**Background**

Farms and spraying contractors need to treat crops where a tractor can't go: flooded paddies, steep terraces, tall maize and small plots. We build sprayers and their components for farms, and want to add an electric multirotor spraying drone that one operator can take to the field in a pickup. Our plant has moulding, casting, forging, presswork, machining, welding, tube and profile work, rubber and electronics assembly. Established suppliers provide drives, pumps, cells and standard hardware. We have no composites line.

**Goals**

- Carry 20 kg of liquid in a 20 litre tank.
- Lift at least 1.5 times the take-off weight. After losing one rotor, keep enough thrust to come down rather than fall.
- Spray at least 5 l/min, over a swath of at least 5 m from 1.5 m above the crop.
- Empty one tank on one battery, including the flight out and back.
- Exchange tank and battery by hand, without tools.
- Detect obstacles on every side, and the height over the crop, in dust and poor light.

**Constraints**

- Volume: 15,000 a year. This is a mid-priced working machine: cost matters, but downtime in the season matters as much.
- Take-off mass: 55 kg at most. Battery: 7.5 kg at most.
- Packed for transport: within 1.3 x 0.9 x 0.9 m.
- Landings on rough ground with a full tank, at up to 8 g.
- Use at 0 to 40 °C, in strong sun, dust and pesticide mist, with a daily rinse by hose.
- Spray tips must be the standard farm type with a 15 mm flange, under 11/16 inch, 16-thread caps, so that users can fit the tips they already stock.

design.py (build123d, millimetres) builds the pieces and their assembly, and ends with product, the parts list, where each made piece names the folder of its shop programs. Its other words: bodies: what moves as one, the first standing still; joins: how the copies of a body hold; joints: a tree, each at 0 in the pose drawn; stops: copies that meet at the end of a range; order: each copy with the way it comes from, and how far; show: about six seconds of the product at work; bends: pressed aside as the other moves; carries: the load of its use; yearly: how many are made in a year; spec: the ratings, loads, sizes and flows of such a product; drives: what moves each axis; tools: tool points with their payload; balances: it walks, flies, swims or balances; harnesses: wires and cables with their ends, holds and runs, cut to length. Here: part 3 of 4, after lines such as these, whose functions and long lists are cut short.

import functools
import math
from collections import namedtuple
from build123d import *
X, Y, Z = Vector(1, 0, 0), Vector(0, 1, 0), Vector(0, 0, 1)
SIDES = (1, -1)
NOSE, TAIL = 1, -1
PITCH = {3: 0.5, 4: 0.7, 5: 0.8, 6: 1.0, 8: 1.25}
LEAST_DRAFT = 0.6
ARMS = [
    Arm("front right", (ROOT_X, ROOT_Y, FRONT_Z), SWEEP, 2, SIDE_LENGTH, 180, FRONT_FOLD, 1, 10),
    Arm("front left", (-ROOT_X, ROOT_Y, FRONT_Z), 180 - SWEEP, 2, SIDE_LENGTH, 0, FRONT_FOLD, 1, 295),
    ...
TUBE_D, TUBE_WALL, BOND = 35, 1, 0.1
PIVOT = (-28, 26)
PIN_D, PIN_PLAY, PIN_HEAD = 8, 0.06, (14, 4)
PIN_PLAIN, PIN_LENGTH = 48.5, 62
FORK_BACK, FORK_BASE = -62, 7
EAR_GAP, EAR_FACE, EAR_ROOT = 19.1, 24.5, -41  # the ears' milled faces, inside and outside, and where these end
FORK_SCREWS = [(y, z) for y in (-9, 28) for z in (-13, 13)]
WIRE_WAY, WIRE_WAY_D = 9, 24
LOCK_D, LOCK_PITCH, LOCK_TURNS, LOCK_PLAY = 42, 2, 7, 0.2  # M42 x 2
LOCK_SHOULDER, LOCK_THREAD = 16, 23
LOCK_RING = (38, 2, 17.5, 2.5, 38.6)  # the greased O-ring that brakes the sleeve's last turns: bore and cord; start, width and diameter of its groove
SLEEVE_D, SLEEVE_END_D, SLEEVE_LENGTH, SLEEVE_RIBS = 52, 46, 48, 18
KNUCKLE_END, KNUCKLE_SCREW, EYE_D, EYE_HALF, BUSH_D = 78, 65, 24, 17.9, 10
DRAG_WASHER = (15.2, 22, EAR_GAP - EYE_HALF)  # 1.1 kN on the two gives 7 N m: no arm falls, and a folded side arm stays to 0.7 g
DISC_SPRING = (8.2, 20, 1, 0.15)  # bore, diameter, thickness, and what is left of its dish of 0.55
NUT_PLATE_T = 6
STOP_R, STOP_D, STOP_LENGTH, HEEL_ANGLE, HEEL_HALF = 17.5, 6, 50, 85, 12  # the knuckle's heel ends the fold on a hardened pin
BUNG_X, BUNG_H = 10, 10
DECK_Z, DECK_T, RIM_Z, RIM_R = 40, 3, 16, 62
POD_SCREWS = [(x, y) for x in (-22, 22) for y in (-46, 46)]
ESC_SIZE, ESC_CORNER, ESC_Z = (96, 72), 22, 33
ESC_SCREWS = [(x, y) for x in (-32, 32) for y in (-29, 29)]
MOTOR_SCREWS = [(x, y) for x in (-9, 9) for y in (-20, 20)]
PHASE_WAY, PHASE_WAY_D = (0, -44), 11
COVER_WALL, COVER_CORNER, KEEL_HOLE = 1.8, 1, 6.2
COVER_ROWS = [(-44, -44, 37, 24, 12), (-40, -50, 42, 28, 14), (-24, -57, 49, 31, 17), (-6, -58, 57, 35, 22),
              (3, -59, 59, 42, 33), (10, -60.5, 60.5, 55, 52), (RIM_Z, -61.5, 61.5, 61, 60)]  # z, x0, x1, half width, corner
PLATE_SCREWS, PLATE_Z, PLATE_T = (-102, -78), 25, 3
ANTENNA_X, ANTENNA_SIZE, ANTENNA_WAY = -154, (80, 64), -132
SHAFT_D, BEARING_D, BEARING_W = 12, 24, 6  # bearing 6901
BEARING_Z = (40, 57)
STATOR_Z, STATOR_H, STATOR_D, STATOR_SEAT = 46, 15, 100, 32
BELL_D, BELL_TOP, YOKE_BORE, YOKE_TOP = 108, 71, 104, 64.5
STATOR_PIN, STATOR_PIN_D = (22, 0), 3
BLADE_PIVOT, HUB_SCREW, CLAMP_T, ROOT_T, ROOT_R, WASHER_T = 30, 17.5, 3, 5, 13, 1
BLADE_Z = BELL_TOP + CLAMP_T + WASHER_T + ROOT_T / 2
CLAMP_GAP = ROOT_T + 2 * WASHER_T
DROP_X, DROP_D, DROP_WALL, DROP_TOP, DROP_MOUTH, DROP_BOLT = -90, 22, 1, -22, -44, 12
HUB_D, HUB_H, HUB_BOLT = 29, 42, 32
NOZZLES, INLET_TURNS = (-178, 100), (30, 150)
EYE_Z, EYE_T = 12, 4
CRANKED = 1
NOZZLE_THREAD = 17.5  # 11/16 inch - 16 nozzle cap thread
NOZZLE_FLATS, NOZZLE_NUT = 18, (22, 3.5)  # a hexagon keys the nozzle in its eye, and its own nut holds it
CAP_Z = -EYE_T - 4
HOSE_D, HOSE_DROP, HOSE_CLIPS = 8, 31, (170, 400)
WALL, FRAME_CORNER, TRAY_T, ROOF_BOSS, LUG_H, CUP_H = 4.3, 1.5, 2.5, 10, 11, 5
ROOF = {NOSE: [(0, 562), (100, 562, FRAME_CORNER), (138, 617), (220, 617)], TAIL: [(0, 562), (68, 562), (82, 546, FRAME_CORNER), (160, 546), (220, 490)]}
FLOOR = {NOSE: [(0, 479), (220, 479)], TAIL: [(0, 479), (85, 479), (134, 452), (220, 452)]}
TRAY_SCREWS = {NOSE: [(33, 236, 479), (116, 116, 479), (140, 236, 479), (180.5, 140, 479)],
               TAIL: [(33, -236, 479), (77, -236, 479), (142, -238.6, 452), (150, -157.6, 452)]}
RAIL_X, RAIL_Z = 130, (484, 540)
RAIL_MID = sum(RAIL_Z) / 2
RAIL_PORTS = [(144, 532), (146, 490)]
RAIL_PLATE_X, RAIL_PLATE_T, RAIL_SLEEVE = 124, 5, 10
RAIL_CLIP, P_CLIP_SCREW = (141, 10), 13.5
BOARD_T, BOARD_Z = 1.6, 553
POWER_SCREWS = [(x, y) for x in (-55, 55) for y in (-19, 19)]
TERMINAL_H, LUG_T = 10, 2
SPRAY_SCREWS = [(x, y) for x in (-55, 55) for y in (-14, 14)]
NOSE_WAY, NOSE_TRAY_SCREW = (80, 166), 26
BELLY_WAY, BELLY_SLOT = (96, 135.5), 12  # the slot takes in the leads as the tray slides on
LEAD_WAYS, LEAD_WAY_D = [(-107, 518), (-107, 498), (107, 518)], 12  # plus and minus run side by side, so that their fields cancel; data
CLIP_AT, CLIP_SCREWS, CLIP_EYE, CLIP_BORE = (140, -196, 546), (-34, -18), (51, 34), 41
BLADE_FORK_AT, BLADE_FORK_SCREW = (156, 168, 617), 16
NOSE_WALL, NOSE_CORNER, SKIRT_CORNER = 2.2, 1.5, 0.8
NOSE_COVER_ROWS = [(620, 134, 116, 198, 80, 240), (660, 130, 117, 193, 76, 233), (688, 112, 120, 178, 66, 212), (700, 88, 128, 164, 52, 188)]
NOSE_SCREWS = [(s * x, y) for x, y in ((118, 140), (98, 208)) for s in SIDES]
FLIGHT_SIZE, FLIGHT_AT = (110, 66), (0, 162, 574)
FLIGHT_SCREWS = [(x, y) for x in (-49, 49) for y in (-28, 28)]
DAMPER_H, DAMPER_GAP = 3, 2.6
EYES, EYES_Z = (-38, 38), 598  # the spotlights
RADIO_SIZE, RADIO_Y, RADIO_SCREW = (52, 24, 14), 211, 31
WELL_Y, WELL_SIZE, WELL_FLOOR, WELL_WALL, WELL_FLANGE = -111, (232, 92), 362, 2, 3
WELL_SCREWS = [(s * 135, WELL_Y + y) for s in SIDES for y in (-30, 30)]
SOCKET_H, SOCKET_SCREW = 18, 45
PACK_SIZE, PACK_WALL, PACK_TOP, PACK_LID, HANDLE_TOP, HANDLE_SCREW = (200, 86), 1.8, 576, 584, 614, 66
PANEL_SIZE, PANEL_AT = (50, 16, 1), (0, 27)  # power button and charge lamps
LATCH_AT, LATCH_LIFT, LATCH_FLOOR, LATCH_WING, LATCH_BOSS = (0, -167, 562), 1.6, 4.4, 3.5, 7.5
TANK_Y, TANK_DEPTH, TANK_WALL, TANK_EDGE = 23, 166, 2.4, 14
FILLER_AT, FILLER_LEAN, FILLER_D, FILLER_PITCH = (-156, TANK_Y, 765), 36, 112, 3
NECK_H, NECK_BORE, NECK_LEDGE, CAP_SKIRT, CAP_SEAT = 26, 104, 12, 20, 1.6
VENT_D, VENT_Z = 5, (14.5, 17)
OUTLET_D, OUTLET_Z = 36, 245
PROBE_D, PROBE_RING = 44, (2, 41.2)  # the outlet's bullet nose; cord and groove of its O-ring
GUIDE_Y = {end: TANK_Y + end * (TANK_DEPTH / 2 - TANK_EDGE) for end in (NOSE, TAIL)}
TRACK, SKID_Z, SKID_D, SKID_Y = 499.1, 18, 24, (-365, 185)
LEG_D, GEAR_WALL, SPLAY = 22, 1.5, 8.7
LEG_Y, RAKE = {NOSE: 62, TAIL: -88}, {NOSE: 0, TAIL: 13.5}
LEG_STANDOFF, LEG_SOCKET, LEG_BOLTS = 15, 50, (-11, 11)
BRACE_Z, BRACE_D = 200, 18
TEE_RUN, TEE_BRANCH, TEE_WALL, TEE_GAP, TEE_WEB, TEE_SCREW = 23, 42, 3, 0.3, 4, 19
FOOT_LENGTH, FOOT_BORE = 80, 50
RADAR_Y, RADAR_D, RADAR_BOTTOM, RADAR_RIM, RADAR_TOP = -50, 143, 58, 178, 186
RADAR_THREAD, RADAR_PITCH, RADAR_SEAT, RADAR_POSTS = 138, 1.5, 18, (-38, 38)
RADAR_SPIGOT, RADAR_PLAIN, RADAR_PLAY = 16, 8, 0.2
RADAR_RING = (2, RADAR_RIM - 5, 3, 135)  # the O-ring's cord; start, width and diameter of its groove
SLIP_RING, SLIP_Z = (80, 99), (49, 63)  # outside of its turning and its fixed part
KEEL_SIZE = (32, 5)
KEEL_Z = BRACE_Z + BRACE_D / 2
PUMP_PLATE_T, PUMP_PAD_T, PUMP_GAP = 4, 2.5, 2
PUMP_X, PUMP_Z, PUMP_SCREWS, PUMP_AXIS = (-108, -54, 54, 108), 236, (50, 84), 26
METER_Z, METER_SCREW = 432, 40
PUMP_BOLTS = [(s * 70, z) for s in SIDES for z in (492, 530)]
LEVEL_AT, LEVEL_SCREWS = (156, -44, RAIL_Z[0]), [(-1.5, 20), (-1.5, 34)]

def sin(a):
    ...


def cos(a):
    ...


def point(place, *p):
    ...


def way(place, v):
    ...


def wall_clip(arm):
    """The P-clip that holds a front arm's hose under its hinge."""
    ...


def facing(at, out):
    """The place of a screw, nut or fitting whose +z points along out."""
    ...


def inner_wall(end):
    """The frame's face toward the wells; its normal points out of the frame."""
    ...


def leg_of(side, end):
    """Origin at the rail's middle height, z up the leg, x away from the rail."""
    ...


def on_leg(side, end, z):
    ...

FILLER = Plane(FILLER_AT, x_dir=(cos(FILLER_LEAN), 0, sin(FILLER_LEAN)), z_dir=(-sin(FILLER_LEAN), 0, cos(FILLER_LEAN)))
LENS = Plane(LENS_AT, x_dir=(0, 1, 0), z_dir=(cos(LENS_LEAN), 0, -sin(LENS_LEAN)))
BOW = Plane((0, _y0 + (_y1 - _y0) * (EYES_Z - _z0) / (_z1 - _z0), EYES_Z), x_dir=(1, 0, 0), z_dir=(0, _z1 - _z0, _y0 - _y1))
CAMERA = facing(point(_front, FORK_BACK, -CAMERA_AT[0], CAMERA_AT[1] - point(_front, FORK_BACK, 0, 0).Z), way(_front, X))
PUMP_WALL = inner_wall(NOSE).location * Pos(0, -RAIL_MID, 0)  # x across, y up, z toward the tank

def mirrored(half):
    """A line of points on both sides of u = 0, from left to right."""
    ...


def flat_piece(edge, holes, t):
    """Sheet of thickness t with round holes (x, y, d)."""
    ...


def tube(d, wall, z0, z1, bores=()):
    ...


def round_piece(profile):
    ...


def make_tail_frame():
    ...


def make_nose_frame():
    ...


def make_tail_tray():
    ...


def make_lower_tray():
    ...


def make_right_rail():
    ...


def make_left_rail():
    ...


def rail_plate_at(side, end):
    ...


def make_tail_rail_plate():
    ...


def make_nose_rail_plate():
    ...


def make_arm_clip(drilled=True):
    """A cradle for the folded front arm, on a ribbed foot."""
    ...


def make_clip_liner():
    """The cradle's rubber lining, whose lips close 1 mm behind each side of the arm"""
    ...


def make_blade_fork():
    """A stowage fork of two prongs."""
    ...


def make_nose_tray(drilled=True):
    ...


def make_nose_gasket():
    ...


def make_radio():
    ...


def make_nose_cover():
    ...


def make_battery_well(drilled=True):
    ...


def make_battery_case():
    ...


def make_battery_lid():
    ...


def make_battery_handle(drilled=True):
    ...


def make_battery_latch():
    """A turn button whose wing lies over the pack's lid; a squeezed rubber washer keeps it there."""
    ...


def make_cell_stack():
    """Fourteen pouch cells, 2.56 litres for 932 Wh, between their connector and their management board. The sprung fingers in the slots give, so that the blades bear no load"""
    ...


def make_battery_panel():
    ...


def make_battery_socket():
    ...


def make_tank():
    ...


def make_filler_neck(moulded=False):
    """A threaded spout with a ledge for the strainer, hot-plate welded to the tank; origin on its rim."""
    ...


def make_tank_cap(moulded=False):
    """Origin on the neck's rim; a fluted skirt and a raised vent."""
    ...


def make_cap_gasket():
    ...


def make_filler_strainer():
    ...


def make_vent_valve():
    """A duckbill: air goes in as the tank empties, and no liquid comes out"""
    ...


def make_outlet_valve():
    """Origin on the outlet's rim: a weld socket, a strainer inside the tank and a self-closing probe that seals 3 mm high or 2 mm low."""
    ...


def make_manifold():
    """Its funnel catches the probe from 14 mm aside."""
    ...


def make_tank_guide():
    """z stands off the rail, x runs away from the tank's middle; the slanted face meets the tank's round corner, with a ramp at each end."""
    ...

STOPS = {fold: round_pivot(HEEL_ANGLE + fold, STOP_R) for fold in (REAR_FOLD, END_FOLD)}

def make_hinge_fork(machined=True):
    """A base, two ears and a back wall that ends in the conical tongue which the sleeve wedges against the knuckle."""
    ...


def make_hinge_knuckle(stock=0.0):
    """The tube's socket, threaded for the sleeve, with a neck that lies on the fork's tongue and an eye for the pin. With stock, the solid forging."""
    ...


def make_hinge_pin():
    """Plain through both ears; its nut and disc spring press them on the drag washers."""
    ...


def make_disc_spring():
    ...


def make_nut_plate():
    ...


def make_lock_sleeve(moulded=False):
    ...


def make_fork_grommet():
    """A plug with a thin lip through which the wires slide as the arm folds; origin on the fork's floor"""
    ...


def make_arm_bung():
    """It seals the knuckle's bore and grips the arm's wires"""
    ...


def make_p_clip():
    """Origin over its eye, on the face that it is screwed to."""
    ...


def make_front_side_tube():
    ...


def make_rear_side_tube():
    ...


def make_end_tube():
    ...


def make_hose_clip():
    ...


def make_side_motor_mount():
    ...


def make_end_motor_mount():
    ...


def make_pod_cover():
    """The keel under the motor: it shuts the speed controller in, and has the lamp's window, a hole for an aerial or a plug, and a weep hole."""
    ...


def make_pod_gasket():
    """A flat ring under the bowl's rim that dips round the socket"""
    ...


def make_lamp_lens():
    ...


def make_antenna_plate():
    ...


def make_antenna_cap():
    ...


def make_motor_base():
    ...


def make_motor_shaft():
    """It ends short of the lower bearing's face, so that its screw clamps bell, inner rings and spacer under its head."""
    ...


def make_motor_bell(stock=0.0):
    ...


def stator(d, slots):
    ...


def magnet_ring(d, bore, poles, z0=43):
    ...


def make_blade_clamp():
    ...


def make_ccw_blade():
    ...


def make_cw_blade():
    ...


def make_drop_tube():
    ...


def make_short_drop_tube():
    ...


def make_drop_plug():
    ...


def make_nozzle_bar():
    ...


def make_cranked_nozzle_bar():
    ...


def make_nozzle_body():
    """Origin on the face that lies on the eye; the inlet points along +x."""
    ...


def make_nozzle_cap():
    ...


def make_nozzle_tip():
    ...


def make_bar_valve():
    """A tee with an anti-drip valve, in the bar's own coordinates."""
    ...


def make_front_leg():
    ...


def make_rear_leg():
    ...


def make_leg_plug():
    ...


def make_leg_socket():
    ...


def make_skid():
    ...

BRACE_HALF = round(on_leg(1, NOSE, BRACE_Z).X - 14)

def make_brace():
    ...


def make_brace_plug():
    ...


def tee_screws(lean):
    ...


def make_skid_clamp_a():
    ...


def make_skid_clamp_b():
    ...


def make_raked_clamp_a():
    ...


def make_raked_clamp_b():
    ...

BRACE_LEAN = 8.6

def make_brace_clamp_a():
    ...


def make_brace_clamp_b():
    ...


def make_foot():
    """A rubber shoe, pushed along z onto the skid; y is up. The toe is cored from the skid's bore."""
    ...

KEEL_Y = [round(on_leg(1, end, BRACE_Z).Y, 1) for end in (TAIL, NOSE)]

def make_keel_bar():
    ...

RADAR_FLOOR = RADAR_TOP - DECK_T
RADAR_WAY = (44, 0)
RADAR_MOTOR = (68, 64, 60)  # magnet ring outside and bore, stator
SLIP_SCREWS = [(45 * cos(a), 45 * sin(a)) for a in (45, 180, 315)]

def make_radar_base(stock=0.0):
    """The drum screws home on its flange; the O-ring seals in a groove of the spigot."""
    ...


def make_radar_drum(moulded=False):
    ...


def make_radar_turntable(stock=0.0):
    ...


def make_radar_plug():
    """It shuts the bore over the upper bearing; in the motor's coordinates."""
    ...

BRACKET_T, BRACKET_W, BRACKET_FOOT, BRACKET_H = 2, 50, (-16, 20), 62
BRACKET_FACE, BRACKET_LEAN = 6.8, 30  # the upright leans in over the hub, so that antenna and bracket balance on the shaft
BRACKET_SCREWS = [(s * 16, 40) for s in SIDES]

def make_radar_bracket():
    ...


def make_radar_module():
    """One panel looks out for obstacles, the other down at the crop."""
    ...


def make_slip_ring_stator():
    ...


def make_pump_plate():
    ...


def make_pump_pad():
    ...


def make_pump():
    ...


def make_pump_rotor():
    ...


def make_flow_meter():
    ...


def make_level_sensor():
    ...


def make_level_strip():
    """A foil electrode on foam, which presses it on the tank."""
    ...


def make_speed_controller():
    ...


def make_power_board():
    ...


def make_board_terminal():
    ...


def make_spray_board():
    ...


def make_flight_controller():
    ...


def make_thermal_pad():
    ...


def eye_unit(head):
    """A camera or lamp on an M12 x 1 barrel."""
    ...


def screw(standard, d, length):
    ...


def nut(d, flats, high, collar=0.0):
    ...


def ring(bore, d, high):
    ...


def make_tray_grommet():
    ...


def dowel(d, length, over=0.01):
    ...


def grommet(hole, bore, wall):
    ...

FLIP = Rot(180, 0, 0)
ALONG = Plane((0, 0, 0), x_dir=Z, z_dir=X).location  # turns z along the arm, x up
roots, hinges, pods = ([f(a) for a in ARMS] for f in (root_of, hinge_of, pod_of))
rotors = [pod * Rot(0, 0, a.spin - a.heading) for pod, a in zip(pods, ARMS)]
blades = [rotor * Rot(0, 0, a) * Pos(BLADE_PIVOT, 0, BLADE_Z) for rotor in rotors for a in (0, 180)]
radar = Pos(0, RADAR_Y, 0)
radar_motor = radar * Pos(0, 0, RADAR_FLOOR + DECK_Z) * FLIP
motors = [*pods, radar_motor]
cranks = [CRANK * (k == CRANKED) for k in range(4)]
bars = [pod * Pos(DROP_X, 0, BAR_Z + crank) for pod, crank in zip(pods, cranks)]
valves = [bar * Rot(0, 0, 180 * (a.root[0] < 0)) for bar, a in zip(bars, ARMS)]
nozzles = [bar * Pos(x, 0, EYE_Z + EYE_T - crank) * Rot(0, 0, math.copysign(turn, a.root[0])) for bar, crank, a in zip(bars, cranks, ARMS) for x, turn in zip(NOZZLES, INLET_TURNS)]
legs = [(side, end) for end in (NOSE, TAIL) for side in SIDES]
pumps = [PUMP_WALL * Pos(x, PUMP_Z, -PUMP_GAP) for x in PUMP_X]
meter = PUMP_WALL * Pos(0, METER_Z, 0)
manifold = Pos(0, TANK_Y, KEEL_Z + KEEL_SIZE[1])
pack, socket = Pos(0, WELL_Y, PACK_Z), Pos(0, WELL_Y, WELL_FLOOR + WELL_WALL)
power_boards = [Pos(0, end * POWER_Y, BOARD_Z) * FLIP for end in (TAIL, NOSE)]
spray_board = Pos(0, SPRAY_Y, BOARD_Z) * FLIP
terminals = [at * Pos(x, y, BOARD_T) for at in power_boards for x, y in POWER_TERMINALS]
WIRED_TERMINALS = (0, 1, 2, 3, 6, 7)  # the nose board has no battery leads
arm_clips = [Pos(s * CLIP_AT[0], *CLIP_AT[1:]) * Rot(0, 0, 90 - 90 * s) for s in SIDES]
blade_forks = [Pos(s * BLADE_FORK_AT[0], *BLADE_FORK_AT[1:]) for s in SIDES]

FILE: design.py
p_clips = [wall_clip(a) for a in ARMS[:2]] + [Pos(s * RAIL_CLIP[0], RAIL_CLIP[1], RAIL_Z[0]) * Rot(0, 0, 90 - 90 * s) for s in (-1, 1)]
eyes = [CAMERA, *[BOW.location * Pos(x, 0, 0) for x in EYES]]
radio = Pos(0, RADIO_Y, FLIGHT_AT[2] - DAMPER_GAP)
panel = Pos(PANEL_AT[0], WELL_Y + PANEL_AT[1], PACK_LID)
tips = [bar * Pos(x, 0, EYE_Z + EYE_T + CAP_Z - crank) * Rot(0, 0, 90 - a.heading) for bar, crank, a in zip(bars, cranks, ARMS) for x in NOZZLES]  # the fans lie across the flight
guides = [Plane((s * RAIL_X, y, RAIL_MID), x_dir=end * Y, z_dir=-s * X).location for end, y in GUIDE_Y.items() for s in SIDES]
lead_ways = [inner_wall(TAIL).location * Pos(-x, z - RAIL_MID, 0) * FLIP for x, z in LEAD_WAYS]
rail_seats = [inner_wall(end).location * Pos(x, z - RAIL_MID, -WALL) * FLIP for end in (TAIL, NOSE) for x, z in mirrored(RAIL_PORTS)]
braces = [Pos(0, on_leg(1, end, BRACE_Z).Y, BRACE_Z) * ALONG for end in (NOSE, TAIL)]
OTHER_HALF = Rot(0, 180, 0)


def skid_tee(side, end):
    return Plane(on_leg(side, end, SKID_Z), x_dir=Y, z_dir=Y.cross(Vector(-side * sin(SPLAY), 0, cos(SPLAY)))).location


def brace_tee(side, end):
    branch = -side * X
    normal = way(leg_of(side, end), Z).cross(branch).normalized()
    return Plane(on_leg(side, end, BRACE_Z), x_dir=branch * sin(BRACE_LEAN) + branch.cross(normal) * cos(BRACE_LEAN), z_dir=normal).location


tees = [(skid_tee(*leg), RAKE[leg[1]]) for leg in legs] + [(brace_tee(*leg), BRACE_LEAN) for leg in legs]
tee_bolts = [at * Pos(p) for at, lean in tees for p in tee_screws(lean)]


def each(piece, places, *within):
    """A copy at every place, or at every one of `within` in every place."""
    return [at * there * piece for at in places for there in within or [Location()]]


def spots(points, z, turn=Location()):
    return [Pos(x, y, z) * turn for x, y in points]


if __name__ == "__main__":
    cap, button, tapping = (functools.partial(screw, standard) for standard in ("ISO4762", "ISO7380", "TAPPING"))
    lock_nut, washer = nut(4, 7, 3.2, 1.8), ring(4.3, 9, 0.8)
    clamp_top, roof = BELL_TOP + 2 * CLAMP_T + CLAMP_GAP, ROOF[NOSE][0][1]
    assembly = Compound(children=[
        Location() * make_tail_frame(),  # Tail frame-1
        Location() * make_nose_frame(),  # Nose frame-1
        Location() * make_right_rail(),  # Right rail-1
        Location() * make_left_rail(),  # Left rail-1
        *each(make_tail_rail_plate(), [rail_plate_at(s, TAIL) for s in SIDES]),  # Tail rail plate
        *each(make_nose_rail_plate(), [rail_plate_at(s, NOSE) for s in SIDES]),  # Nose rail plate
        *each(ring(6.6, RAIL_SLEEVE + 0.1, WALL), rail_seats, FLIP),  # Rail sleeve
        *each(ring(6.4, 12, 1.6), rail_seats, Pos(0, 0, RAIL_PLATE_T)),  # Rail washer
        *each(button(6, 25), rail_seats, Pos(0, 0, -WALL) * Rot(LEAST_DRAFT, 0, 0) * Pos(0, 0, WALL + RAIL_PLATE_T + 1.66)),  # Rail screw
        *each(make_tank_guide(), guides),  # Tank guide
        *each(make_p_clip(), p_clips),  # P clip
        *each(button(3, 12), p_clips[:2], Pos(P_CLIP_SCREW, 0, -2) * FLIP),  # P clip bolt
        *each(nut(3, 5.5, 2.4, 1.6), p_clips[:2], Pos(P_CLIP_SCREW, 0, WALL)),  # P clip nut
        *each(tapping(2.9, 9.5), p_clips[2:], Pos(P_CLIP_SCREW, 0, -2) * FLIP),  # P clip screw
        Location() * make_tail_tray(),  # Tail tray-1
        Location() * make_lower_tray(),  # Lower tray-1
        *each(tapping(3.5, 13), [Pos(x, y, z - TRAY_T) * FLIP for e in (TAIL, NOSE) for x, y, z in mirrored(TRAY_SCREWS[e])]),  # Tray screw
        *each(make_tray_grommet(), spots(mirrored([BELLY_WAY]), FLOOR[NOSE][0][1], FLIP)),  # Tray grommet
        *each(grommet(LEAD_WAY_D, 9, WALL), lead_ways[:2]),  # Lead grommet
        lead_ways[2] * grommet(LEAD_WAY_D, 4, WALL),  # Data grommet-1
        *each(grommet(22, 18, WALL + NOSE_WALL), spots(mirrored([NOSE_WAY]), roof - WALL)),  # Nose grommet
        *each(make_arm_clip(), arm_clips),  # Arm clip
        *each(make_clip_liner(), arm_clips),  # Clip liner
        *each(tapping(3.5, 13), arm_clips, *[Pos(x, 0, 4) for x in CLIP_SCREWS]),  # Clip screw
        *each(make_blade_fork(), blade_forks),  # Blade fork
        *each(tapping(3.5, 13), blade_forks, *[Pos(0, s * BLADE_FORK_SCREW, 3) for s in SIDES]),  # Blade fork screw
        Location() * make_nose_tray(),  # Nose tray-1
        *each(tapping(3.5, 9.5), spots([(s * NOSE_WAY[0], NOSE_WAY[1] + k * NOSE_TRAY_SCREW) for s in SIDES for k in SIDES], roof + NOSE_WALL)),  # Nose tray screw
        Location() * make_nose_cover(),  # Nose cover-1
        Location() * make_nose_gasket(),  # Nose gasket-1
        *each(tapping(3.5, 13), spots(NOSE_SCREWS, NOSE_COVER_ROWS[0][0] + 2)),  # Nose cover screw
        CAMERA * eye_unit(28),  # Camera-1
        *each(eye_unit(22), eyes[1:]),  # Spotlight
        *each(nut(12, 18, 6), [at * Pos(0, 0, -wall) * FLIP for at, wall in zip(eyes, (WALL, 2.38, 2.38))]),  # Barrel nut
        radio * make_radio(),  # Radio-1
        *each(tapping(2.9, 8), [radio], *spots(mirrored([(RADIO_SCREW, 0)]), BOARD_T)),  # Radio screw
        Pos(FLIGHT_AT) * make_flight_controller(),  # Flight controller-1
        *each(ring(3.2, 7, DAMPER_H), [Pos(FLIGHT_AT)], *spots(FLIGHT_SCREWS, -DAMPER_H), *spots(FLIGHT_SCREWS, BOARD_T)),  # Damper
        *each(make_power_board(), power_boards),  # Power board
        *each(make_board_terminal(), terminals),  # Board terminal
        *each(button(5, 10), [terminals[k] for k in WIRED_TERMINALS], Pos(0, 0, TERMINAL_H + LUG_T)),  # Terminal screw
        spray_board * make_spray_board(),  # Spray board-1
        *each(tapping(2.9, 13), [Pos(FLIGHT_AT)], *spots(FLIGHT_SCREWS, BOARD_T + DAMPER_GAP)),  # Flight board screw
        *each(tapping(2.9, 8), [at * p for at, screws in zip([*power_boards, spray_board], (POWER_SCREWS, POWER_SCREWS, SPRAY_SCREWS)) for p in spots(screws, BOARD_T)]),  # Board screw
        Location() * make_battery_well(),  # Battery well-1
        *each(tapping(2.9, 9.5), spots(WELL_SCREWS, RAIL_Z[1] + WELL_FLANGE)),  # Well screw
        socket * make_battery_socket(),  # Battery socket-1
        *each(button(4, 10), [socket], *spots(mirrored([(SOCKET_SCREW, 0)]), -WELL_WALL, FLIP)),  # Socket screw
        pack * make_battery_case(),  # Battery case-1
        pack * make_cell_stack(),  # Cell stack-1
        Pos(0, WELL_Y, PACK_TOP) * make_battery_lid(),  # Battery lid-1
        panel * make_battery_panel(),  # Battery panel-1
        Pos(0, WELL_Y, PACK_LID) * make_battery_handle(),  # Battery handle-1
        *each(button(4, 14), spots(mirrored([(HANDLE_SCREW, WELL_Y)]), PACK_LID + 4)),  # Handle screw
        *each(washer, spots(mirrored([(HANDLE_SCREW, WELL_Y)]), PACK_LID - 2.5, FLIP)),  # Handle washer
        *each(lock_nut, spots(mirrored([(HANDLE_SCREW, WELL_Y)]), PACK_LID - 3.3, FLIP)),  # Handle nut
        Pos(LATCH_AT) * ring(3.6, 5, LATCH_LIFT + LATCH_FLOOR),  # Latch spacer-1
        Pos(LATCH_AT) * ring(5.2, 13, 2),  # Latch washer-1
        Pos(LATCH_AT) * Pos(0, 0, LATCH_LIFT) * make_battery_latch(),  # Battery latch-1
        Pos(LATCH_AT) * Pos(0, 0, LATCH_LIFT + LATCH_FLOOR) * tapping(3.5, 13),  # Latch screw-1
        Location() * make_tank(),  # Tank-1

        FILLER.location * make_filler_neck(),  # Filler neck-1
        FILLER.location * make_tank_cap(),  # Tank cap-1
        FILLER.location * Pos(0, 0, VENT_Z[0]) * make_vent_valve(),  # Vent valve-1
        FILLER.location * Pos(0, 0, -0.4) * make_cap_gasket(),  # Cap gasket-1
        FILLER.location * make_filler_strainer(),  # Filler strainer-1
        Pos(0, TANK_Y, OUTLET_Z) * make_outlet_valve(),  # Outlet valve-1
        Pos(0, TANK_Y, OUTLET_Z - 1.3) * Torus(sum(PROBE_RING) / 2, PROBE_RING[0] / 2),  # Probe ring-1
        *each(make_hinge_fork(), hinges),  # Hinge fork
        *each(make_nut_plate(), hinges, Plane.YZ.offset(FORK_BACK - WALL - NUT_PLATE_T).location),  # Nut plate
        *each(cap(5, 18), hinges, *[facing((FORK_BACK + FORK_BASE, y, z), X) for y, z in FORK_SCREWS]),  # Fork screw
        *each(make_fork_grommet(), hinges, facing((FORK_BACK + FORK_BASE, WIRE_WAY, 0), X)),  # Fork grommet
        *each(make_hinge_pin(), hinges, Pos(*PIVOT, EAR_FACE)),  # Hinge pin
        *each(dowel(STOP_D, STOP_LENGTH, 0.03), [at * Pos(*STOPS[a.fold], -STOP_LENGTH / 2) for at, a in zip(hinges[2:], ARMS[2:])]),  # Stop pin
        *each(ring(*DRAG_WASHER), hinges, Pos(*PIVOT, EYE_HALF), Pos(*PIVOT, -EAR_GAP)),  # Drag washer
        *each(make_disc_spring(), hinges, Pos(*PIVOT, -EAR_FACE) * FLIP),  # Disc spring
        *each(nut(8, 13, 6.8, 2.4), hinges, Pos(*PIVOT, -EAR_FACE - sum(DISC_SPRING[2:])) * FLIP),  # Pin nut
        *each(make_hinge_knuckle(), hinges),  # Hinge knuckle
        *each(round_piece([(4, -9), (5.02, -9), (5.02, 0), (7.5, 0), (7.5, 1), (4, 1)]), hinges, Pos(*PIVOT, EYE_HALF), Pos(*PIVOT, -EYE_HALF) * FLIP),  # Hinge bush
        *each(cap(3, 5), hinges, facing((KNUCKLE_SCREW, -LOCK_D / 2, 0), -Y)),  # Knuckle screw
        *each(make_arm_bung(), roots, Pos(BUNG_X, 0, 0) * ALONG),  # Arm bung
        *each(Torus((LOCK_RING[4] + LOCK_RING[1]) / 2, LOCK_RING[1] / 2), roots, Pos(LOCK_RING[2] + LOCK_RING[3] / 2, 0, 0) * ALONG),  # Sleeve ring
        *each(make_lock_sleeve(), roots, ALONG),  # Lock sleeve
        *each(make_front_side_tube(), roots[:2], ALONG),  # Front side tube
        *each(make_rear_side_tube(), roots[2:4], ALONG),  # Rear side tube
        *each(make_end_tube(), roots[4:], ALONG),  # End tube
        *each(make_hose_clip(), roots[:4], *[Pos(x, 0, 0) * ALONG for x in HOSE_CLIPS]),  # Hose clip
        *each(make_side_motor_mount(), pods[:4]),  # Side motor mount
        *each(make_end_motor_mount(), pods[4:]),  # End motor mount
        *each(make_pod_cover(), pods),  # Pod cover
        *each(make_pod_gasket(), pods),  # Pod gasket
        *each(grommet(KEEL_HOLE, 0, COVER_WALL), pods[2:], Pos(0, 0, COVER_ROWS[0][0])),  # Keel plug
        *each(grommet(PHASE_WAY_D, 8.4, DECK_T), pods, Pos(*PHASE_WAY, DECK_Z - DECK_T)),  # Phase grommet
        *each(cap(3, 8), pods, *spots(POD_SCREWS, RIM_Z - 2, FLIP)),  # Pod screw
        *each(make_lamp_lens(), pods, LENS.location),  # Lamp lens
        *each(make_speed_controller(), pods, Pos(0, 0, ESC_Z) * FLIP),  # Speed controller
        *each(cap(3, 8), pods, *spots(ESC_SCREWS, ESC_Z - BOARD_T, FLIP)),  # Controller screw
        *each(make_thermal_pad(), pods, Pos(0, 0, ESC_Z)),  # Thermal pad
        *each(make_antenna_plate(), pods, Pos(0, 0, PLATE_Z)),  # Antenna plate
        *each(grommet(8, 4, 1.5), pods[:2], Pos(ANTENNA_WAY, 0, TUBE_D / 2 - 1.5)),  # Tube grommet
        *each(cap(4, 12), pods, *[Pos(x, 0, PLATE_Z + PLATE_T) for x in PLATE_SCREWS]),  # Mount screw
        *each(make_antenna_cap(), pods, Pos(ANTENNA_X, 0, PLATE_Z + PLATE_T)),  # Antenna cap
        *each(flat_piece(mirrored([(17.5, -17.5, 5), (17.5, 17.5, 5)]), [], 10), pods[:2], Pos(ANTENNA_X - 11, 0, PLATE_Z + PLATE_T)),  # Satellite antenna
        *each(round_piece([(0, -100), (3.4, -100, 2), (3.6, -4), (5.5, -3), (5.5, 0), (3, 0), (3, 7), (0, 7)]), pods[:2], Pos(0, 0, COVER_ROWS[0][0])),  # Radio aerial
        *each(nut(6, 10, 3.2), pods[:2], Pos(0, 0, COVER_ROWS[0][0] + COVER_WALL)),  # Aerial nut
        *each(make_motor_base(), motors),  # Motor base
        *each(button(4, 8), motors, *spots(MOTOR_SCREWS, DECK_Z - DECK_T, FLIP)),  # Motor screw
        *each(dowel(STATOR_PIN_D, 10), motors, Pos(*STATOR_PIN, DECK_Z + 0.5)),  # Stator pin
        *each(ring(16.4, BEARING_D, BEARING_W), motors, *[Pos(0, 0, z) for z in BEARING_Z]),  # Bearing outer
        *each(ring(SHAFT_D, 15.8, BEARING_W), motors, *[Pos(0, 0, z) for z in BEARING_Z]),  # Bearing inner
        *each(tube(15.2, 1.5, BEARING_Z[0] + BEARING_W, BEARING_Z[1]), motors),  # Bearing spacer
        *each(make_motor_shaft(), motors),  # Motor shaft
        *each(ring(5.3, 15, 2), motors, Pos(0, 0, BEARING_Z[0] - 2)),  # Shaft washer
        *each(button(5, 10), motors, Pos(0, 0, BEARING_Z[0] - 2) * FLIP),  # Shaft screw
        *each(stator(STATOR_D, 36), pods),  # Stator
        *each(magnet_ring(BELL_D, YOKE_BORE, 42), rotors),  # Magnet ring
        *each(make_motor_bell(), rotors),  # Motor bell
        *each(make_blade_clamp(), rotors, Pos(0, 0, BELL_TOP), Pos(0, 0, clamp_top - CLAMP_T)),  # Blade clamp
        *each(ring(5.3, 10, CLAMP_GAP), rotors, *[Pos(0, s * HUB_SCREW, BELL_TOP + CLAMP_T) for s in SIDES]),  # Hub spacer
        *each(button(5, 20), rotors, *[Pos(0, s * HUB_SCREW, clamp_top) for s in SIDES]),  # Hub screw
        *each(round_piece([(0, -9), (6, -9), (7, -8), (7, -6.5), (3.99, -6.5), (3.99, 5.5), (3, 5.5), (3, 14.5), (0, 14.5)]), blades),  # Blade bolt
        *each(nut(6, 10, 5.2, 1.8), blades, Pos(0, 0, clamp_top - BLADE_Z)),  # Blade nut
        *each(ring(8.2, 22, WASHER_T), blades, Pos(0, 0, -ROOT_T / 2 - WASHER_T), Pos(0, 0, ROOT_T / 2)),  # Friction washer
        *each(make_ccw_blade(), [at for k, at in enumerate(blades) if ARMS[k // 2].hand > 0]),  # CCW blade
        *each(make_cw_blade(), [at for k, at in enumerate(blades) if ARMS[k // 2].hand < 0]),  # CW blade
        *each(make_drop_tube(), [pod for pod, crank in zip(pods, cranks) if not crank], Pos(DROP_X, 0, DROP_TOP)),  # Drop tube
        pods[CRANKED] * Pos(DROP_X, 0, DROP_TOP) * make_short_drop_tube(),  # Short drop tube-1
        *each(make_drop_plug(), [at for pod, bar in zip(pods, bars) for at in (pod * Pos(DROP_X, 0, DROP_TOP - DROP_BOLT), bar * Pos(0, 0, HUB_BOLT))]),  # Drop plug
        *each(button(4, 35), pods[:4], facing((DROP_X, -HUB_D / 2, DROP_TOP - DROP_BOLT), -Y)),  # Drop bolt
        *each(lock_nut, pods[:4], facing((DROP_X, HUB_D / 2, DROP_TOP - DROP_BOLT), Y)),  # Drop nut
        *each(make_nozzle_bar(), [bar for bar, crank in zip(bars, cranks) if not crank]),  # Nozzle bar
        bars[CRANKED] * make_cranked_nozzle_bar(),  # Cranked nozzle bar-1
        *each(make_bar_valve(), valves),  # Bar valve
        *each(button(4, 35), valves, facing((0, -14.2, HUB_BOLT), -Y)),  # Bar bolt
        *each(make_nozzle_body(), nozzles),  # Nozzle body
        *each(nut(NOZZLE_THREAD, *NOZZLE_NUT), nozzles, Pos(0, 0, -EYE_T) * FLIP),  # Nozzle nut
        *each(ring(8, 16, 1.6), tips, Pos(0, 0, -13.3)),  # Nozzle gasket
        *each(make_nozzle_tip(), tips),  # Nozzle tip
        *each(make_nozzle_cap(), nozzles, Pos(0, 0, CAP_Z)),  # Nozzle cap
        *each(make_front_leg(), [leg_of(*leg) for leg in legs[:2]]),  # Front leg
        *each(make_rear_leg(), [leg_of(*leg) for leg in legs[2:]]),  # Rear leg
        *each(make_leg_socket(), [leg_of(*leg) for leg in legs]),  # Leg socket
        *each(make_leg_plug(), [leg_of(*leg) for leg in legs]),  # Leg plug
        *each(button(5, 35), [leg_of(*leg) for leg in legs], *[facing((14, 0, z), X) for z in LEG_BOLTS]),  # Leg bolt
        *each(make_skid(), [facing((s * TRACK / 2, 0, SKID_Z), Y) for s in SIDES]),  # Skid
        *each(make_brace(), braces),  # Brace
        *each(make_brace_plug(), braces),  # Brace plug
        *each(make_skid_clamp_a(), [at for at, _ in tees[:2]]),  # Skid clamp A
        *each(make_skid_clamp_b(), [at for at, _ in tees[:2]], OTHER_HALF),  # Skid clamp B
        *each(make_raked_clamp_a(), [at for at, _ in tees[2:4]]),  # Raked clamp A
        *each(make_raked_clamp_b(), [at for at, _ in tees[2:4]], OTHER_HALF),  # Raked clamp B
        *each(make_brace_clamp_a(), [at for at, _ in tees[4:]]),  # Brace clamp A
        *each(make_brace_clamp_b(), [at for at, _ in tees[4:]], OTHER_HALF),  # Brace clamp B
        *each(tapping(4.2, 13), tee_bolts, Pos(0, 0, TEE_WEB)),  # Clamp screw
        *each(make_foot(), [Plane((s * TRACK / 2, y - e * FOOT_BORE, SKID_Z), x_dir=X, z_dir=e * Y).location for e, y in zip((TAIL, NOSE), SKID_Y) for s in SIDES]),  # Foot
        Pos(0, 0, KEEL_Z) * make_keel_bar(),  # Keel bar-1
        *each(button(5, 30), [Pos(0, y, KEEL_Z + KEEL_SIZE[1]) for y in KEEL_Y]),  # Keel bolt
        *each(nut(5, 8, 4.7, 1.5), [Pos(0, y, KEEL_Z - BRACE_D) * FLIP for y in KEEL_Y]),  # Keel nut
        radar * make_radar_base(),  # Radar base-1
        *each(button(5, 12), [radar], *[Pos(0, y, KEEL_Z + KEEL_SIZE[1]) for y in RADAR_POSTS]),  # Radar screw
        radar * Pos(*RADAR_WAY, RADAR_FLOOR) * grommet(10.4, 3.5, DECK_T),  # Radar grommet-1
        radar_motor * make_radar_plug(),  # Radar plug-1
        radar_motor * stator(RADAR_MOTOR[2], 0),  # Radar stator-1
        radar_motor * magnet_ring(*RADAR_MOTOR[:2], 22, STATOR_Z + 0.5),  # Radar magnet ring-1
        radar_motor * make_radar_turntable(),  # Radar turntable-1
        radar_motor * make_slip_ring_stator(),  # Slip ring stator-1
        radar_motor * tube(SLIP_RING[0], (SLIP_RING[0] - RADAR_MOTOR[0] - BOND) / 2, *SLIP_Z),  # Slip ring rotor-1
        *each(cap(3, 8), [radar], *spots(SLIP_SCREWS, RADAR_TOP)),  # Slip ring screw
        radar_motor * Pos(0, 0, BELL_TOP) * make_radar_bracket(),  # Radar bracket-1
        *each(button(5, 8), [radar_motor], *[Pos(0, s * HUB_SCREW, BELL_TOP + BRACKET_T) for s in SIDES]),  # Bracket screw
        radar_motor * Pos(0, 0, BELL_TOP) * make_radar_module(),  # Radar module-1
        *each(cap(3, 8), [radar_motor], *[facing((BRACKET_FACE + BRACKET_T, y, BELL_TOP + z), X) for y, z in BRACKET_SCREWS]),  # Module screw
        radar * Pos(0, 0, RADAR_RING[1] + RADAR_RING[2] / 2) * Torus((RADAR_RING[3] + RADAR_RING[0]) / 2, RADAR_RING[0] / 2),  # Radar O-ring-1
        radar * make_radar_drum(),  # Radar drum-1
        manifold * make_manifold(),  # Manifold-1
        *each(button(4, 10), [manifold], *spots([(0, s * 14) for s in SIDES], -KEEL_SIZE[1], FLIP)),  # Manifold screw
        PUMP_WALL * make_pump_plate(),  # Pump plate-1
        *each(button(4, 16), [PUMP_WALL], *spots(PUMP_BOLTS, PUMP_PLATE_T)),  # Plate bolt
        *each(washer, [PUMP_WALL], *spots(PUMP_BOLTS, -WALL, FLIP)),  # Plate washer
        *each(lock_nut, [PUMP_WALL], *spots(PUMP_BOLTS, -WALL - 0.8, FLIP)),  # Plate nut
        *each(make_pump_pad(), pumps),  # Pump pad
        *each(make_pump(), pumps),  # Pump
        *each(make_pump_rotor(), pumps),  # Pump rotor
        *each(button(4, 12), pumps, *[Pos(0, y, PUMP_GAP + PUMP_PLATE_T) for y in PUMP_SCREWS]),  # Pump screw
        meter * make_flow_meter(),  # Flow meter-1
        *each(button(4, 12), [meter], *spots(mirrored([(METER_SCREW, 0)]), PUMP_PLATE_T)),  # Meter screw
        Pos(LEVEL_AT) * make_level_sensor(),  # Level sensor-1
        Location() * make_level_strip(),  # Level strip-1
        *each(tapping(2.9, 9.5), [Pos(LEVEL_AT)], *spots(LEVEL_SCREWS, -2, FLIP)),  # Sensor screw
    ])


# ================================================================ pieces
GREY, BLACK, WHITE, CAST, ANODISED = "#4a4c50 plastic", "#26282a plastic", "#e9e9e4 plastic", "#3b3e3f paint", "#4b4d4a anodised aluminium"
MADE = {
    ("PA6-GF30", "#5c5d61 plastic"): ["Tail frame", "Nose frame", "Arm clip", "Blade fork"],
    ("PA6-GF30", "#3b3e3f plastic"): ["Lock sleeve", "Pod cover", "Skid clamp A", "Skid clamp B", "Raked clamp A", "Raked clamp B", "Brace clamp A", "Brace clamp B", "Battery handle", "Battery latch"],
    ("PA6-GF30", "#66625a plastic"): ["Nozzle bar", "Cranked nozzle bar"],
    ("PA6-GF30", BLACK): ["Tail tray", "Lower tray"],
    ("PBT-GF30", BLACK): ["CCW blade", "CW blade"],
    ("PA6", BLACK): ["Leg plug", "Brace plug", "Drop plug"],
    ("PC-ABS V0", "#bdb8a4 plastic"): ["Battery well", "Battery case"],
    ("PC-ABS V0", GREY): ["Battery lid"],
    ("ASA", WHITE): ["Nose tray", "Nose cover"],
    ("ASA", GREY): ["Antenna cap"],
    ("ASA", "#4b5f58 plastic"): ["Radar drum"],
    ("PC", "#9fe8b4 plastic"): ["Lamp lens"],
    ("HDPE", "#c98f50 plastic"): ["Tank", "Filler neck"],
    ("PP", "#46514b plastic"): ["Tank cap"],
    ("rubber EPDM", "black rubber"): ["Foot", "Hose clip", "Arm bung", "Pump pad", "Clip liner", "Tank guide", "Pod gasket", "Nose gasket", "Fork grommet"],
    ("rubber FKM", "black rubber"): ["Cap gasket"],
    ("silicone", "grey rubber"): ["Thermal pad"],
    ("aluminium A380", "#5c5d61 paint"): ["Hinge fork"],
    ("aluminium 6061-T6", CAST): ["Hinge knuckle"],
    ("aluminium A380", CAST): ["Side motor mount", "End motor mount", "Motor bell", "Radar base"],
    ("aluminium A380", "aluminium"): ["Radar turntable"],
    ("aluminium 7075-T6", "#3c3a3a anodised aluminium"): ["Front side tube", "Rear side tube", "End tube"],
    ("aluminium 7075-T6", ANODISED): ["Skid"],
    ("aluminium 6061-T6", ANODISED): ["Front leg", "Rear leg", "Brace", "Drop tube", "Short drop tube", "Keel bar", "Motor base", "Blade clamp", "Nut plate", "Antenna plate",
                                      "Tail rail plate", "Nose rail plate"],
    ("aluminium 6063-T6", ANODISED): ["Right rail", "Left rail", "Leg socket"],
    ("aluminium 5052-H32", ANODISED): ["Pump plate", "Radar bracket"],
    ("stainless steel 304", "stainless steel"): ["Hinge pin"],
    ("stainless steel 303", "stainless steel"): ["Motor shaft"],
    ("FR4", "green"): ["Speed controller", "Power board", "Spray board", "Flight controller"],
}
LOCKED = {  # machine screws with no lock nut come with a patch of thread lock
    "ISO7380 M6x25": ["Rail screw"], "ISO7380 M5x35": ["Leg bolt"], "ISO7380 M5x20": ["Hub screw"], "ISO7380 M5x12": ["Radar screw"], "ISO7380 M5x10": ["Shaft screw", "Terminal screw"],
    "ISO7380 M5x8": ["Bracket screw"], "ISO7380 M4x35": ["Bar bolt"], "ISO7380 M4x12": ["Pump screw", "Meter screw"], "ISO7380 M4x10": ["Manifold screw"],
    "ISO4762 M5x18": ["Fork screw"], "ISO4762 M4x12": ["Mount screw"], "ISO7380 M4x8": ["Motor screw"], "ISO4762 M3x8": ["Pod screw", "Controller screw", "Module screw", "Slip ring screw"],
    "ISO4762 M3x5": ["Knuckle screw"],
}
STANDARD = {f"{size} thread lock": names for size, names in LOCKED.items()} | {
    "ISO7380 M4x10 nylon patch": ["Socket screw"],  # fitted dry: a locking adhesive would crack the well's PC-ABS
    "ISO7380 M5x30": ["Keel bolt"], "ISO7380 M4x35": ["Drop bolt"], "ISO7380 M4x16": ["Plate bolt"], "ISO7380 M4x14": ["Handle screw"], "ISO7380 M3x12": ["P clip bolt"],
    "TAPPING 4.2x13": ["Clamp screw"], "TAPPING 3.5x13": ["Tray screw", "Latch screw", "Clip screw", "Nose cover screw", "Blade fork screw"],
    "TAPPING 3.5x9.5": ["Nose tray screw"], "TAPPING 2.9x13": ["Flight board screw"], "TAPPING 2.9x9.5": ["Well screw", "Sensor screw", "P clip screw"], "TAPPING 2.9x8": ["Board screw", "Radio screw"],
    "ISO10511 M3": ["P clip nut"], "ISO10511 M4": ["Handle nut", "Drop nut", "Plate nut"], "ISO7040 M5": ["Keel nut"], "ISO7040 M6": ["Blade nut"],
    "ISO4035 M6": ["Aerial nut"], "ISO4035 M12x1": ["Barrel nut"], "ISO7089 M4": ["Handle washer", "Plate washer"], "ISO7089 M6": ["Rail washer"], "ISO2338 3x10": ["Stator pin"], "ISO7040 M8": ["Pin nut"],
    "BEARING 6901 2RS": ["Bearing outer", "Bearing inner"], "ORING 134x2": ["Radar O-ring"], "ORING 38x2": ["Sleeve ring"],
}


def thread(male, d, start, end, pitch=None):
    return {"male": male, "d": d, "pitch": pitch or PITCH[d], "from": list(start), "to": list(end)}


def unit(name, material, finish, grams, *threads):
    return {"bought": name, "material": material, "finish": finish, "grams": grams, **({"threads": list(threads)} if threads else {})}


ROTOR_MOTOR = "frameless brushless outrunner motor 100 x 15, 75 rpm/V, 52 V 2400 W"
SCAN_MOTOR = "frameless brushless motor 60 x 15, 12 V 4 W, with driver and angle sensor"
SLIP = "through-bore slip ring 68 x 99, 4 ways, 2 A, 1500 rpm"
LEVEL = "capacitive through-wall level gauge 12 V 0.3 W, 0 to 3 V, with hanger and foam-backed strip"
PUMP = "diaphragm pump with motor, 52 V 30 W, 1.5 l/min, 4 bar"
pieces = {name: {"folder": name.lower().replace(" ", "_"), "material": material, "finish": finish} for (material, finish), names in MADE.items() for name in names}
pieces |= {name: {"bought": size} for size, names in STANDARD.items() for name in names}
pieces |= {
    "Stator": unit(ROTOR_MOTOR, "copper", "copper", 350),
    "Magnet ring": unit(ROTOR_MOTOR, "steel", "#62615c paint", 150),
    "Radar stator": unit(SCAN_MOTOR, "copper", "copper", 130),
    "Radar magnet ring": unit(SCAN_MOTOR, "steel", "blackened steel", 75),
    "Radar module": unit("24 GHz radar antenna module 12 V 5 W, CAN", "FR4", "green plastic", 95, *[thread(False, 3, (BRACKET_FACE, y, z), (BRACKET_FACE - 8, y, z)) for y, z in BRACKET_SCREWS]),
    "Radar plug": unit("rubber blanking plug 24 mm", "rubber EPDM", "black rubber", 2),
    "Probe ring": unit("ORING 41x2", "rubber FKM", "black rubber", 0.8),
    "Vent valve": unit("snap-in duckbill valve 5 mm", "rubber FKM", "black rubber", 0.3),
    "Tube grommet": unit("rubber grommet 4 x 8", "rubber EPDM", "black rubber", 0.4),
    "Rail sleeve": unit("compression limiter 6.6 x 10 x 4.3", "stainless steel 304", "stainless steel", 1.5),
    "Board terminal": unit("tinned solder terminal block M5, 160 A", "brass C360", "tin", 7, thread(False, 5, Z * TERMINAL_H, Z * 1)),
    "Stop pin": unit("hardened and ground dowel pin 6 x 50, 0.03 oversize", "stainless steel 420", "stainless steel", 11),
    "Bearing spacer": unit("ground inner ring spacer 12.2 x 15.2 x 11", "steel", "steel", 5.5),
    "Slip ring stator": unit(SLIP, "PBT-GF30", BLACK, 55, *[thread(False, 3, (x, y, DECK_Z), (x, y, DECK_Z + 8)) for x, y in SLIP_SCREWS]),
    "Slip ring rotor": unit(SLIP, "PBT-GF30", BLACK, 35),
    "Radio": unit("control, telemetry and video radio 2.4 and 5.8 GHz, 12 V 4 W, two U.FL sockets", "aluminium", "aluminium", 32),
    "Battery panel": unit("sealed membrane keypad with power button and four LEDs, 3 V", "PET", BLACK, 2),
    "Drag washer": unit("friction lining washer 15.2 x 22 x 1.2", "bakelite", "brown plastic", 0.5),
    "Disc spring": unit("disc spring DIN 2093 20 x 8.2 x 1, 1.3 kN", "stainless spring steel 301", "stainless steel", 2),
    "Phase grommet": unit("rubber grommet 8.4 x 11", "rubber EPDM", "black rubber", 0.5),
    "Lead grommet": unit("rubber grommet 9 x 12", "rubber EPDM", "black rubber", 0.6),
    "Data grommet": unit("rubber grommet 4 x 12", "rubber EPDM", "black rubber", 1),
    "Nose grommet": unit("rubber grommet 18 x 22", "rubber EPDM", "black rubber", 2),
    "Keel plug": unit("rubber blanking plug 6 mm", "rubber EPDM", "black rubber", 0.3),
    "Nozzle nut": unit("nozzle lock nut 11/16-16", "acetal (POM)", "#66625a plastic", 1, thread(False, NOZZLE_THREAD, (0, 0, 0), (0, 0, NOZZLE_NUT[1]), 1.59)),
    "Radar grommet": unit("rubber grommet 3.5 x 10", "rubber EPDM", "black rubber", 1),
    "Tray grommet": unit("split rubber grommet 12 x 22", "rubber EPDM", "black rubber", 2),
    "P clip": unit("nylon P-clip 8 mm", "PA6", BLACK, 1),
    "Latch spacer": unit("shoulder spacer 3.6 x 5 x 6", "brass C360", "brass", 0.5),
    "Latch washer": unit("rubber washer 5.2 x 13 x 2", "rubber EPDM", "black rubber", 0.3),
    "Damper": unit("silicone damper ring 3 x 7 x 3", "silicone", "blue rubber", 0.1),
    "Pump": unit(PUMP, "PP", BLACK, 230, *[thread(False, 4, (0, y, 0), (0, y, -8)) for y in PUMP_SCREWS]),
    "Pump rotor": unit(PUMP, "steel", "steel", 70),
    "Flow meter": unit("four-channel electromagnetic flow meter 12 V 1.5 W, 0.25 to 20 l/min", "PP", BLACK, 260, *[thread(False, 4, (s * METER_SCREW, 0, 0), (s * METER_SCREW, 0, -9)) for s in SIDES]),
    "Level sensor": unit(LEVEL, "ASA", BLACK, 95),
    "Level strip": unit(LEVEL, "foam", "black foam", 4),
    "Manifold": unit("dry-break coupling socket with funnel and four 12 mm push-in ports", "PP", BLACK, 45, *[thread(False, 4, (0, s * 14, 0), (0, s * 14, 7)) for s in SIDES]),
    "Outlet valve": unit("self-closing weld-on tank outlet 36 mm with strainer", "HDPE", BLACK, 30),
    "Filler strainer": unit("filler strainer basket 103 mm, stainless mesh", "PP", "white plastic", 35),
    "Bar valve": unit("anti-drip valve tee, push-in 8 to 2 x 6 mm", "PP", BLACK, 28, thread(False, 4, (0, 14.3, HUB_BOLT), (0, 21.5, HUB_BOLT))),
    "Nozzle body": unit("elbow nozzle body 11/16-16 with hexagon neck, push-in 6 mm", "acetal (POM)", "#66625a plastic", 14, thread(True, NOZZLE_THREAD, (0, 0, 1 - EYE_T), (0, 0, CAP_Z - 12), 1.59)),
    "Nozzle cap": unit("winged nozzle cap 11/16-16", "acetal (POM)", "#4a3a36 plastic", 7, thread(False, NOZZLE_THREAD, (0, 0, 0), (0, 0, -13), 1.59)),
    "Nozzle tip": unit("flat fan spray tip 110-02", "acetal (POM)", "#e0c13a plastic", 2),
    "Nozzle gasket": unit("nozzle seat gasket 8 x 16", "rubber FKM", "black rubber", 0.4),
    "Cell stack": unit("lithium polymer pouch cells 14S 51.8 V 18 Ah with protection board on CAN, thermistor, fuse, precharging switch and blade contacts", "aluminium", "aluminium", 6050),
    "Battery socket": unit("blade battery socket 60 V 200 A, 300 A for 30 s, with data tongue", "PBT-GF30 V0", BLACK, 120, *[thread(False, 4, (s * SOCKET_SCREW, 0, 0), (s * SOCKET_SCREW, 0, 10)) for s in SIDES]),
    "Camera": unit("sealed FPV camera 12 V 2 W, M12 x 1 barrel", "aluminium", BLACK, 25, thread(True, 12, (0, 0, 0), (0, 0, -12), 1)),
    "Spotlight": unit("sealed LED spotlight 12 V 3 W, M12 x 1 barrel", "aluminium", "aluminium", 16, thread(True, 12, (0, 0, 0), (0, 0, -12), 1)),
    "Satellite antenna": unit("active two-band GNSS patch antenna 35 x 35", "ceramic", "#d8c9a8 plastic", 38),
    "Radio aerial": unit("rod antenna 2.4 and 5.8 GHz, M6 stud", "TPU", BLACK, 8, thread(True, 6, (0, 0, 0), (0, 0, 7))),
    "Hinge bush": unit("flanged bronze-backed PTFE plain bearing 8 x 10 x 10, 140 MPa", "phosphor bronze", "bronze", 3),
    "Shaft washer": unit("thick washer DIN 7349 M5", "stainless steel 304", "stainless steel", 2.4),
    "Hub spacer": unit("spacer 5.3 x 10 x 7", "aluminium 6061-T6", "aluminium", 1),
    "Friction washer": unit("PTFE friction washer 8.2 x 22 x 1", "PTFE", "white plastic", 0.7),
    "Blade bolt": unit("low-head shoulder screw 8 x 12, M6", "stainless steel 304", "stainless steel", 9, thread(True, 6, (0, 0, 5.5), (0, 0, 14.5))),
}
for name, threads in {
    "Hinge knuckle": [thread(True, LOCK_D, X * LOCK_THREAD, X * KNUCKLE_END, LOCK_PITCH)],
    "Hinge pin": [thread(True, PIN_D, Z * -PIN_LENGTH, Z * (-PIN_PLAIN - PITCH[PIN_D]))],
    "Lock sleeve": [thread(False, LOCK_D, Z * (LOCK_THREAD + 2), Z * SLEEVE_LENGTH, LOCK_PITCH)],
    "Filler neck": [thread(True, FILLER_D, Z * 0, Z * -16, FILLER_PITCH)],
    "Tank cap": [thread(False, FILLER_D, Z * -CAP_SKIRT, Z * -4, FILLER_PITCH)],
    "Radar base": [thread(True, RADAR_THREAD, Z * (RADAR_RIM - RADAR_SPIGOT), Z * (RADAR_RIM - RADAR_SPIGOT + 9), RADAR_PITCH)],
    "Radar drum": [thread(False, RADAR_THREAD, Z * (RADAR_RIM - RADAR_PLAIN), Z * (RADAR_RIM - RADAR_SPIGOT + 1), RADAR_PITCH)],
}.items():
    pieces[name]["threads"] = threads


# ================================================================ bodies, joints and order of assembly
def of(name, k=0, count=1):
    """The names of the k-th set of `count` copies."""
    return [f"{name}-{k * count + i + 1}" for i in range(count)]


def put(names, place=None, towards=Z, travel=40):
    """A step: the copies come from the side `towards`, in the coordinates of `place`."""
    return {"put": [names] if isinstance(names, str) else names, "from": way(place or Location(), towards), "travel": travel}


def group(name, first, *steps):
    return {"group": name, "steps": [{"put": [first] if isinstance(first, str) else first}, *steps]}


bodies, joins, joints, stops, drives, order = {"frame": []}, [], [], [], [], []


def spindle(k, stator_, ring_, bell_):
    """Joins and steps of the k-th motor; gives its fixed copies, its turning copies and its group."""
    at, (base, shaft, pin, spacer) = motors[k], (f"{name}-{k + 1}" for name in ("Motor base", "Motor shaft", "Stator pin", "Bearing spacer"))
    outer, inner = of("Bearing outer", k, 2), of("Bearing inner", k, 2)
    joins.extend([[stator_, base, "glue"], [ring_, bell_, "glue"], [shaft, bell_, "press"], [pin, base, "press"], *[[o, base, "press"] for o in outer], *[[i, shaft, "press"] for i in inner]])
    # The spacer backs the upper inner ring while the shaft is pressed in; 0.02 shorter than the shoulder between the outer rings, it sets the preload.
    steps = group(f"motor {k}", base, put([outer[0], inner[0]], at, -Z), put(spacer, at), put([outer[1], inner[1]], at), put(pin, at), put(stator_, at),
                  group(f"bell {k}", bell_, put(ring_, at, -Z), put(shaft, at)), put(f"@bell {k}", at), put(of("Shaft washer", k), at, -Z), put(of("Shaft screw", k), at, -Z))
    return [base, stator_, pin, *outer, *of("Motor screw", k, 4)], [bell_, ring_, shaft, spacer, *inner, *of("Shaft washer", k), *of("Shaft screw", k)], steps


# ---- frame and landing gear
frames = {TAIL: "Tail frame-1", NOSE: "Nose frame-1"}
order += [{"put": [frames[TAIL]]}, put(["Right rail-1", "Left rail-1"], None, Y), put(frames[NOSE], None, Y)]
for k, (end, name) in enumerate(((TAIL, "Tail rail plate"), (NOSE, "Nose rail plate"))):
    joins += [[c, frames[end], "glue"] for c in of(name, 0, 2)] + [[c, frames[end], "press"] for c in of("Rail sleeve", k, 4)]
    order += [put(of("Rail sleeve", k, 4), inner_wall(end).location, -Z, 6), {"put": of(name, 0, 2), "path": [end * Y * 3, -Z * 130]},
              put(of("Rail washer", k, 4), None, end * Y, 6), put(of("Rail screw", k, 4), None, end * Y, 27)]
for k, at in enumerate(guides):
    joins += [[f"Tank guide-{k + 1}", ("Right rail-1", "Left rail-1")[k % 2], "glue"]]
    order += [put(of("Tank guide", k), at, Z, 10)]
for k, (arm, at) in enumerate(zip(ARMS, hinges)):
    fork, stop = f"Hinge fork-{k + 1}", of("Stop pin", k - 2) * (k > 1)
    joins += [[f"Nut plate-{k + 1}", frames[math.copysign(1, arm.root[1])], "glue"], *[[c, fork, "press"] for c in stop + of("Fork grommet", k)]]
    order += [{"put": of("Nut plate", k), "path": [way(at, -X) * 2.2 - Y * 1.5 * (k in (2, 3)), way(roots[k], -Z) * 160]}, put(fork, at, X), put(of("Fork screw", k, 4), at, X, 80),
              put(of("Fork grommet", k), at, X, 80), *[put(c, at, Z, 56) for c in stop]]
for k in range(2):
    joins += [[c, f"Power board-{k + 1}", "solder"] for c in of("Board terminal", k, 4)]
    order += [group(f"power board {k}", of("Power board", k), put(of("Board terminal", k, 4), None, -Z)), put(f"@power board {k}", None, -Z, 130)]
order += [put("Spray board-1", None, -Z, 130), put(of("Board screw", 0, 12), None, -Z, 130)]
leg_names = [*of("Front leg", 0, 2), *of("Rear leg", 0, 2)]
for k, leg in enumerate(legs):
    at = leg_of(*leg)
    joins += [[f"Leg plug-{k + 1}", leg_names[k], "glue"]]
    order += [group(f"leg {k}", leg_names[k], put(of("Leg plug", k), at, Z, 50)), put(of("Leg socket", k), at, X), put(f"@leg {k}", at, -Z, 80), put(of("Leg bolt", k, 2), at, X)]
for k, at in enumerate(braces, 1):
    joins += [[f"Brace plug-{k}", f"Brace-{k}", "glue"]]
    order += [put(f"Skid-{k}", None, -Z), group(f"brace {k}", f"Brace-{k}", put(f"Brace plug-{k}", at, Z, BRACE_HALF + 20)), put(f"@brace {k}", None, -Z, 60)]
halves = [[f"{name} clamp {h}-{k + 1}" for h in "AB"] for name, count in (("Skid", 2), ("Raked", 2), ("Brace", 4)) for k in range(count)]
for k, ((at, _), (a, b)) in enumerate(zip(tees, halves)):
    joins += [[half, held, "clamp"] for half in (a, b) for held in (leg_names[k % 4], f"Skid-{k % 2 + 1}" if k < 4 else f"Brace-{k // 2 - 1}")]
    order += [put(a, at), put(b, at, -Z), put(of("Clamp screw", k, 2), at)]
joins += [[f"Foot-{k + 1}", f"Skid-{k % 2 + 1}", "press"] for k in range(4)]
order += [put(of("Foot", 0, 2), None, -Y, 60), put(of("Foot", 1, 2), None, Y, 60),
          put("Keel bar-1"), put(of("Keel bolt", 0, 2)), put(of("Keel nut", 0, 2), None, -Z), put("Manifold-1"), put(of("Manifold screw", 0, 2), None, -Z)]

# ---- radar
_, turning, steps = spindle(6, "Radar stator-1", "Radar magnet ring-1", "Radar turntable-1")
bodies["radar antenna"] = turning + ["Radar bracket-1", "Radar module-1", "Slip ring rotor-1", *of("Bracket screw", 0, 2), *of("Module screw", 0, 2)]
joints += [{"name": "radar", "type": "hinge", "on": "frame", "moves": "radar antenna", "at": radar_motor.position, "axis": Z}]

drives += [{"joint": "radar", "by": ["Radar stator-1", "Radar magnet ring-1"], "rated": 0.03, "peak": 0.08, "speed": 5400}]
joins += [["Radar grommet-1", "Radar base-1", "snap"], ["Radar plug-1", "Motor base-7", "press"], ["Slip ring rotor-1", "Radar magnet ring-1", "glue"],
          ["Motor base-7", "Radar base-1", "glue"]]  # a flange sealant under the four screws
order += [group("radar", "Radar base-1", put("Radar grommet-1"), steps, put("@motor 6", radar_motor), put(of("Motor screw", 6, 4)), put("Radar plug-1"),
                put(["Slip ring stator-1", "Slip ring rotor-1"], radar_motor), put(of("Slip ring screw", 0, 3)),
                put("Radar bracket-1", radar_motor), put(of("Bracket screw", 0, 2), radar_motor, Z, 70), put("Radar module-1", radar_motor, -X), put(of("Module screw", 0, 2), radar_motor, X)),
          put("@radar", None, -Z), put(of("Radar screw", 0, 2))]

# ---- pumps, sensors and battery well
from_the_well = [way(PUMP_WALL, Z) * 30, Z * 400]
order += [{"put": ["Pump plate-1"], "path": from_the_well}, {"put": of("Plate bolt", 0, 4), "path": from_the_well},
          *[{"put": of(name, 0, 4), "path": [way(PUMP_WALL, -Z) * 30, -Z * 540]} for name in ("Plate washer", "Plate nut")],
          put(of("Pump pad", 0, 4), PUMP_WALL, -Z, 200), *[put([f"Pump-{k}", f"Pump rotor-{k}"], PUMP_WALL, -Z, 200) for k in range(1, 5)],
          put("Flow meter-1", PUMP_WALL, -Z, 200), {"put": of("Pump screw", 0, 8) + of("Meter screw", 0, 2), "path": from_the_well},
          *[put(copy, at, -Z) for k, at in enumerate(p_clips) for copy in (of("P clip", k), of("P clip bolt" if k < 2 else "P clip screw", k % 2))],
          *[{"put": of("P clip nut", k), "path": [way(at, Z) * 12, -Z * 100]} for k, at in enumerate(p_clips[:2])],
          put(["Level sensor-1", "Level strip-1"], None, -Z), put(of("Sensor screw", 0, 2), None, -Z, 12),
          put("Battery well-1", None, Z, 210), put(of("Well screw", 0, 4)), put("Battery socket-1", None, Z, 210), put(of("Socket screw", 0, 2), None, -Z),
          put([*of("Lead grommet", 0, 2), "Data grommet-1"], lead_ways[0], Z, 10)]
joins += [[c, frames[TAIL], "snap"] for c in (*of("Lead grommet", 0, 2), "Data grommet-1")] + [["Radar O-ring-1", "Radar base-1", "snap"], ["Level strip-1", "Level sensor-1", "glue"]]
for k, at in enumerate(pumps, 1):
    bodies[f"pump shaft {k}"] = [f"Pump rotor-{k}"]
    joints += [{"name": f"pump {k}", "type": "hinge", "on": "frame", "moves": f"pump shaft {k}", "at": point(at, 0, 60, -PUMP_AXIS), "axis": way(at, Y)}]
    drives += [{"joint": f"pump {k}", "by": [f"Pump-{k}", f"Pump rotor-{k}"], "rated": 0.08, "peak": 0.15, "speed": 18000}]

# ---- arms
tube_names = [*of("Front side tube", 0, 2), *of("Rear side tube", 0, 2), *of("End tube", 0, 2)]
mount_names = [*of("Side motor mount", 0, 4), *of("End motor mount", 0, 2)]
drop_names = ["Drop tube-1", "Short drop tube-1", "Drop tube-2", "Drop tube-3"]
bar_names = ["Nozzle bar-1", "Cranked nozzle bar-1", "Nozzle bar-2", "Nozzle bar-3"]
UNLOCKED = 360 * LOCK_TURNS
BLADE_SWING = (-103, 110.5)  # an anticlockwise blade meets the bell one way and the clamp the other
closing = [put("Radar O-ring-1", None, -Z, 120), put("Radar drum-1", None, -Z, 120)]
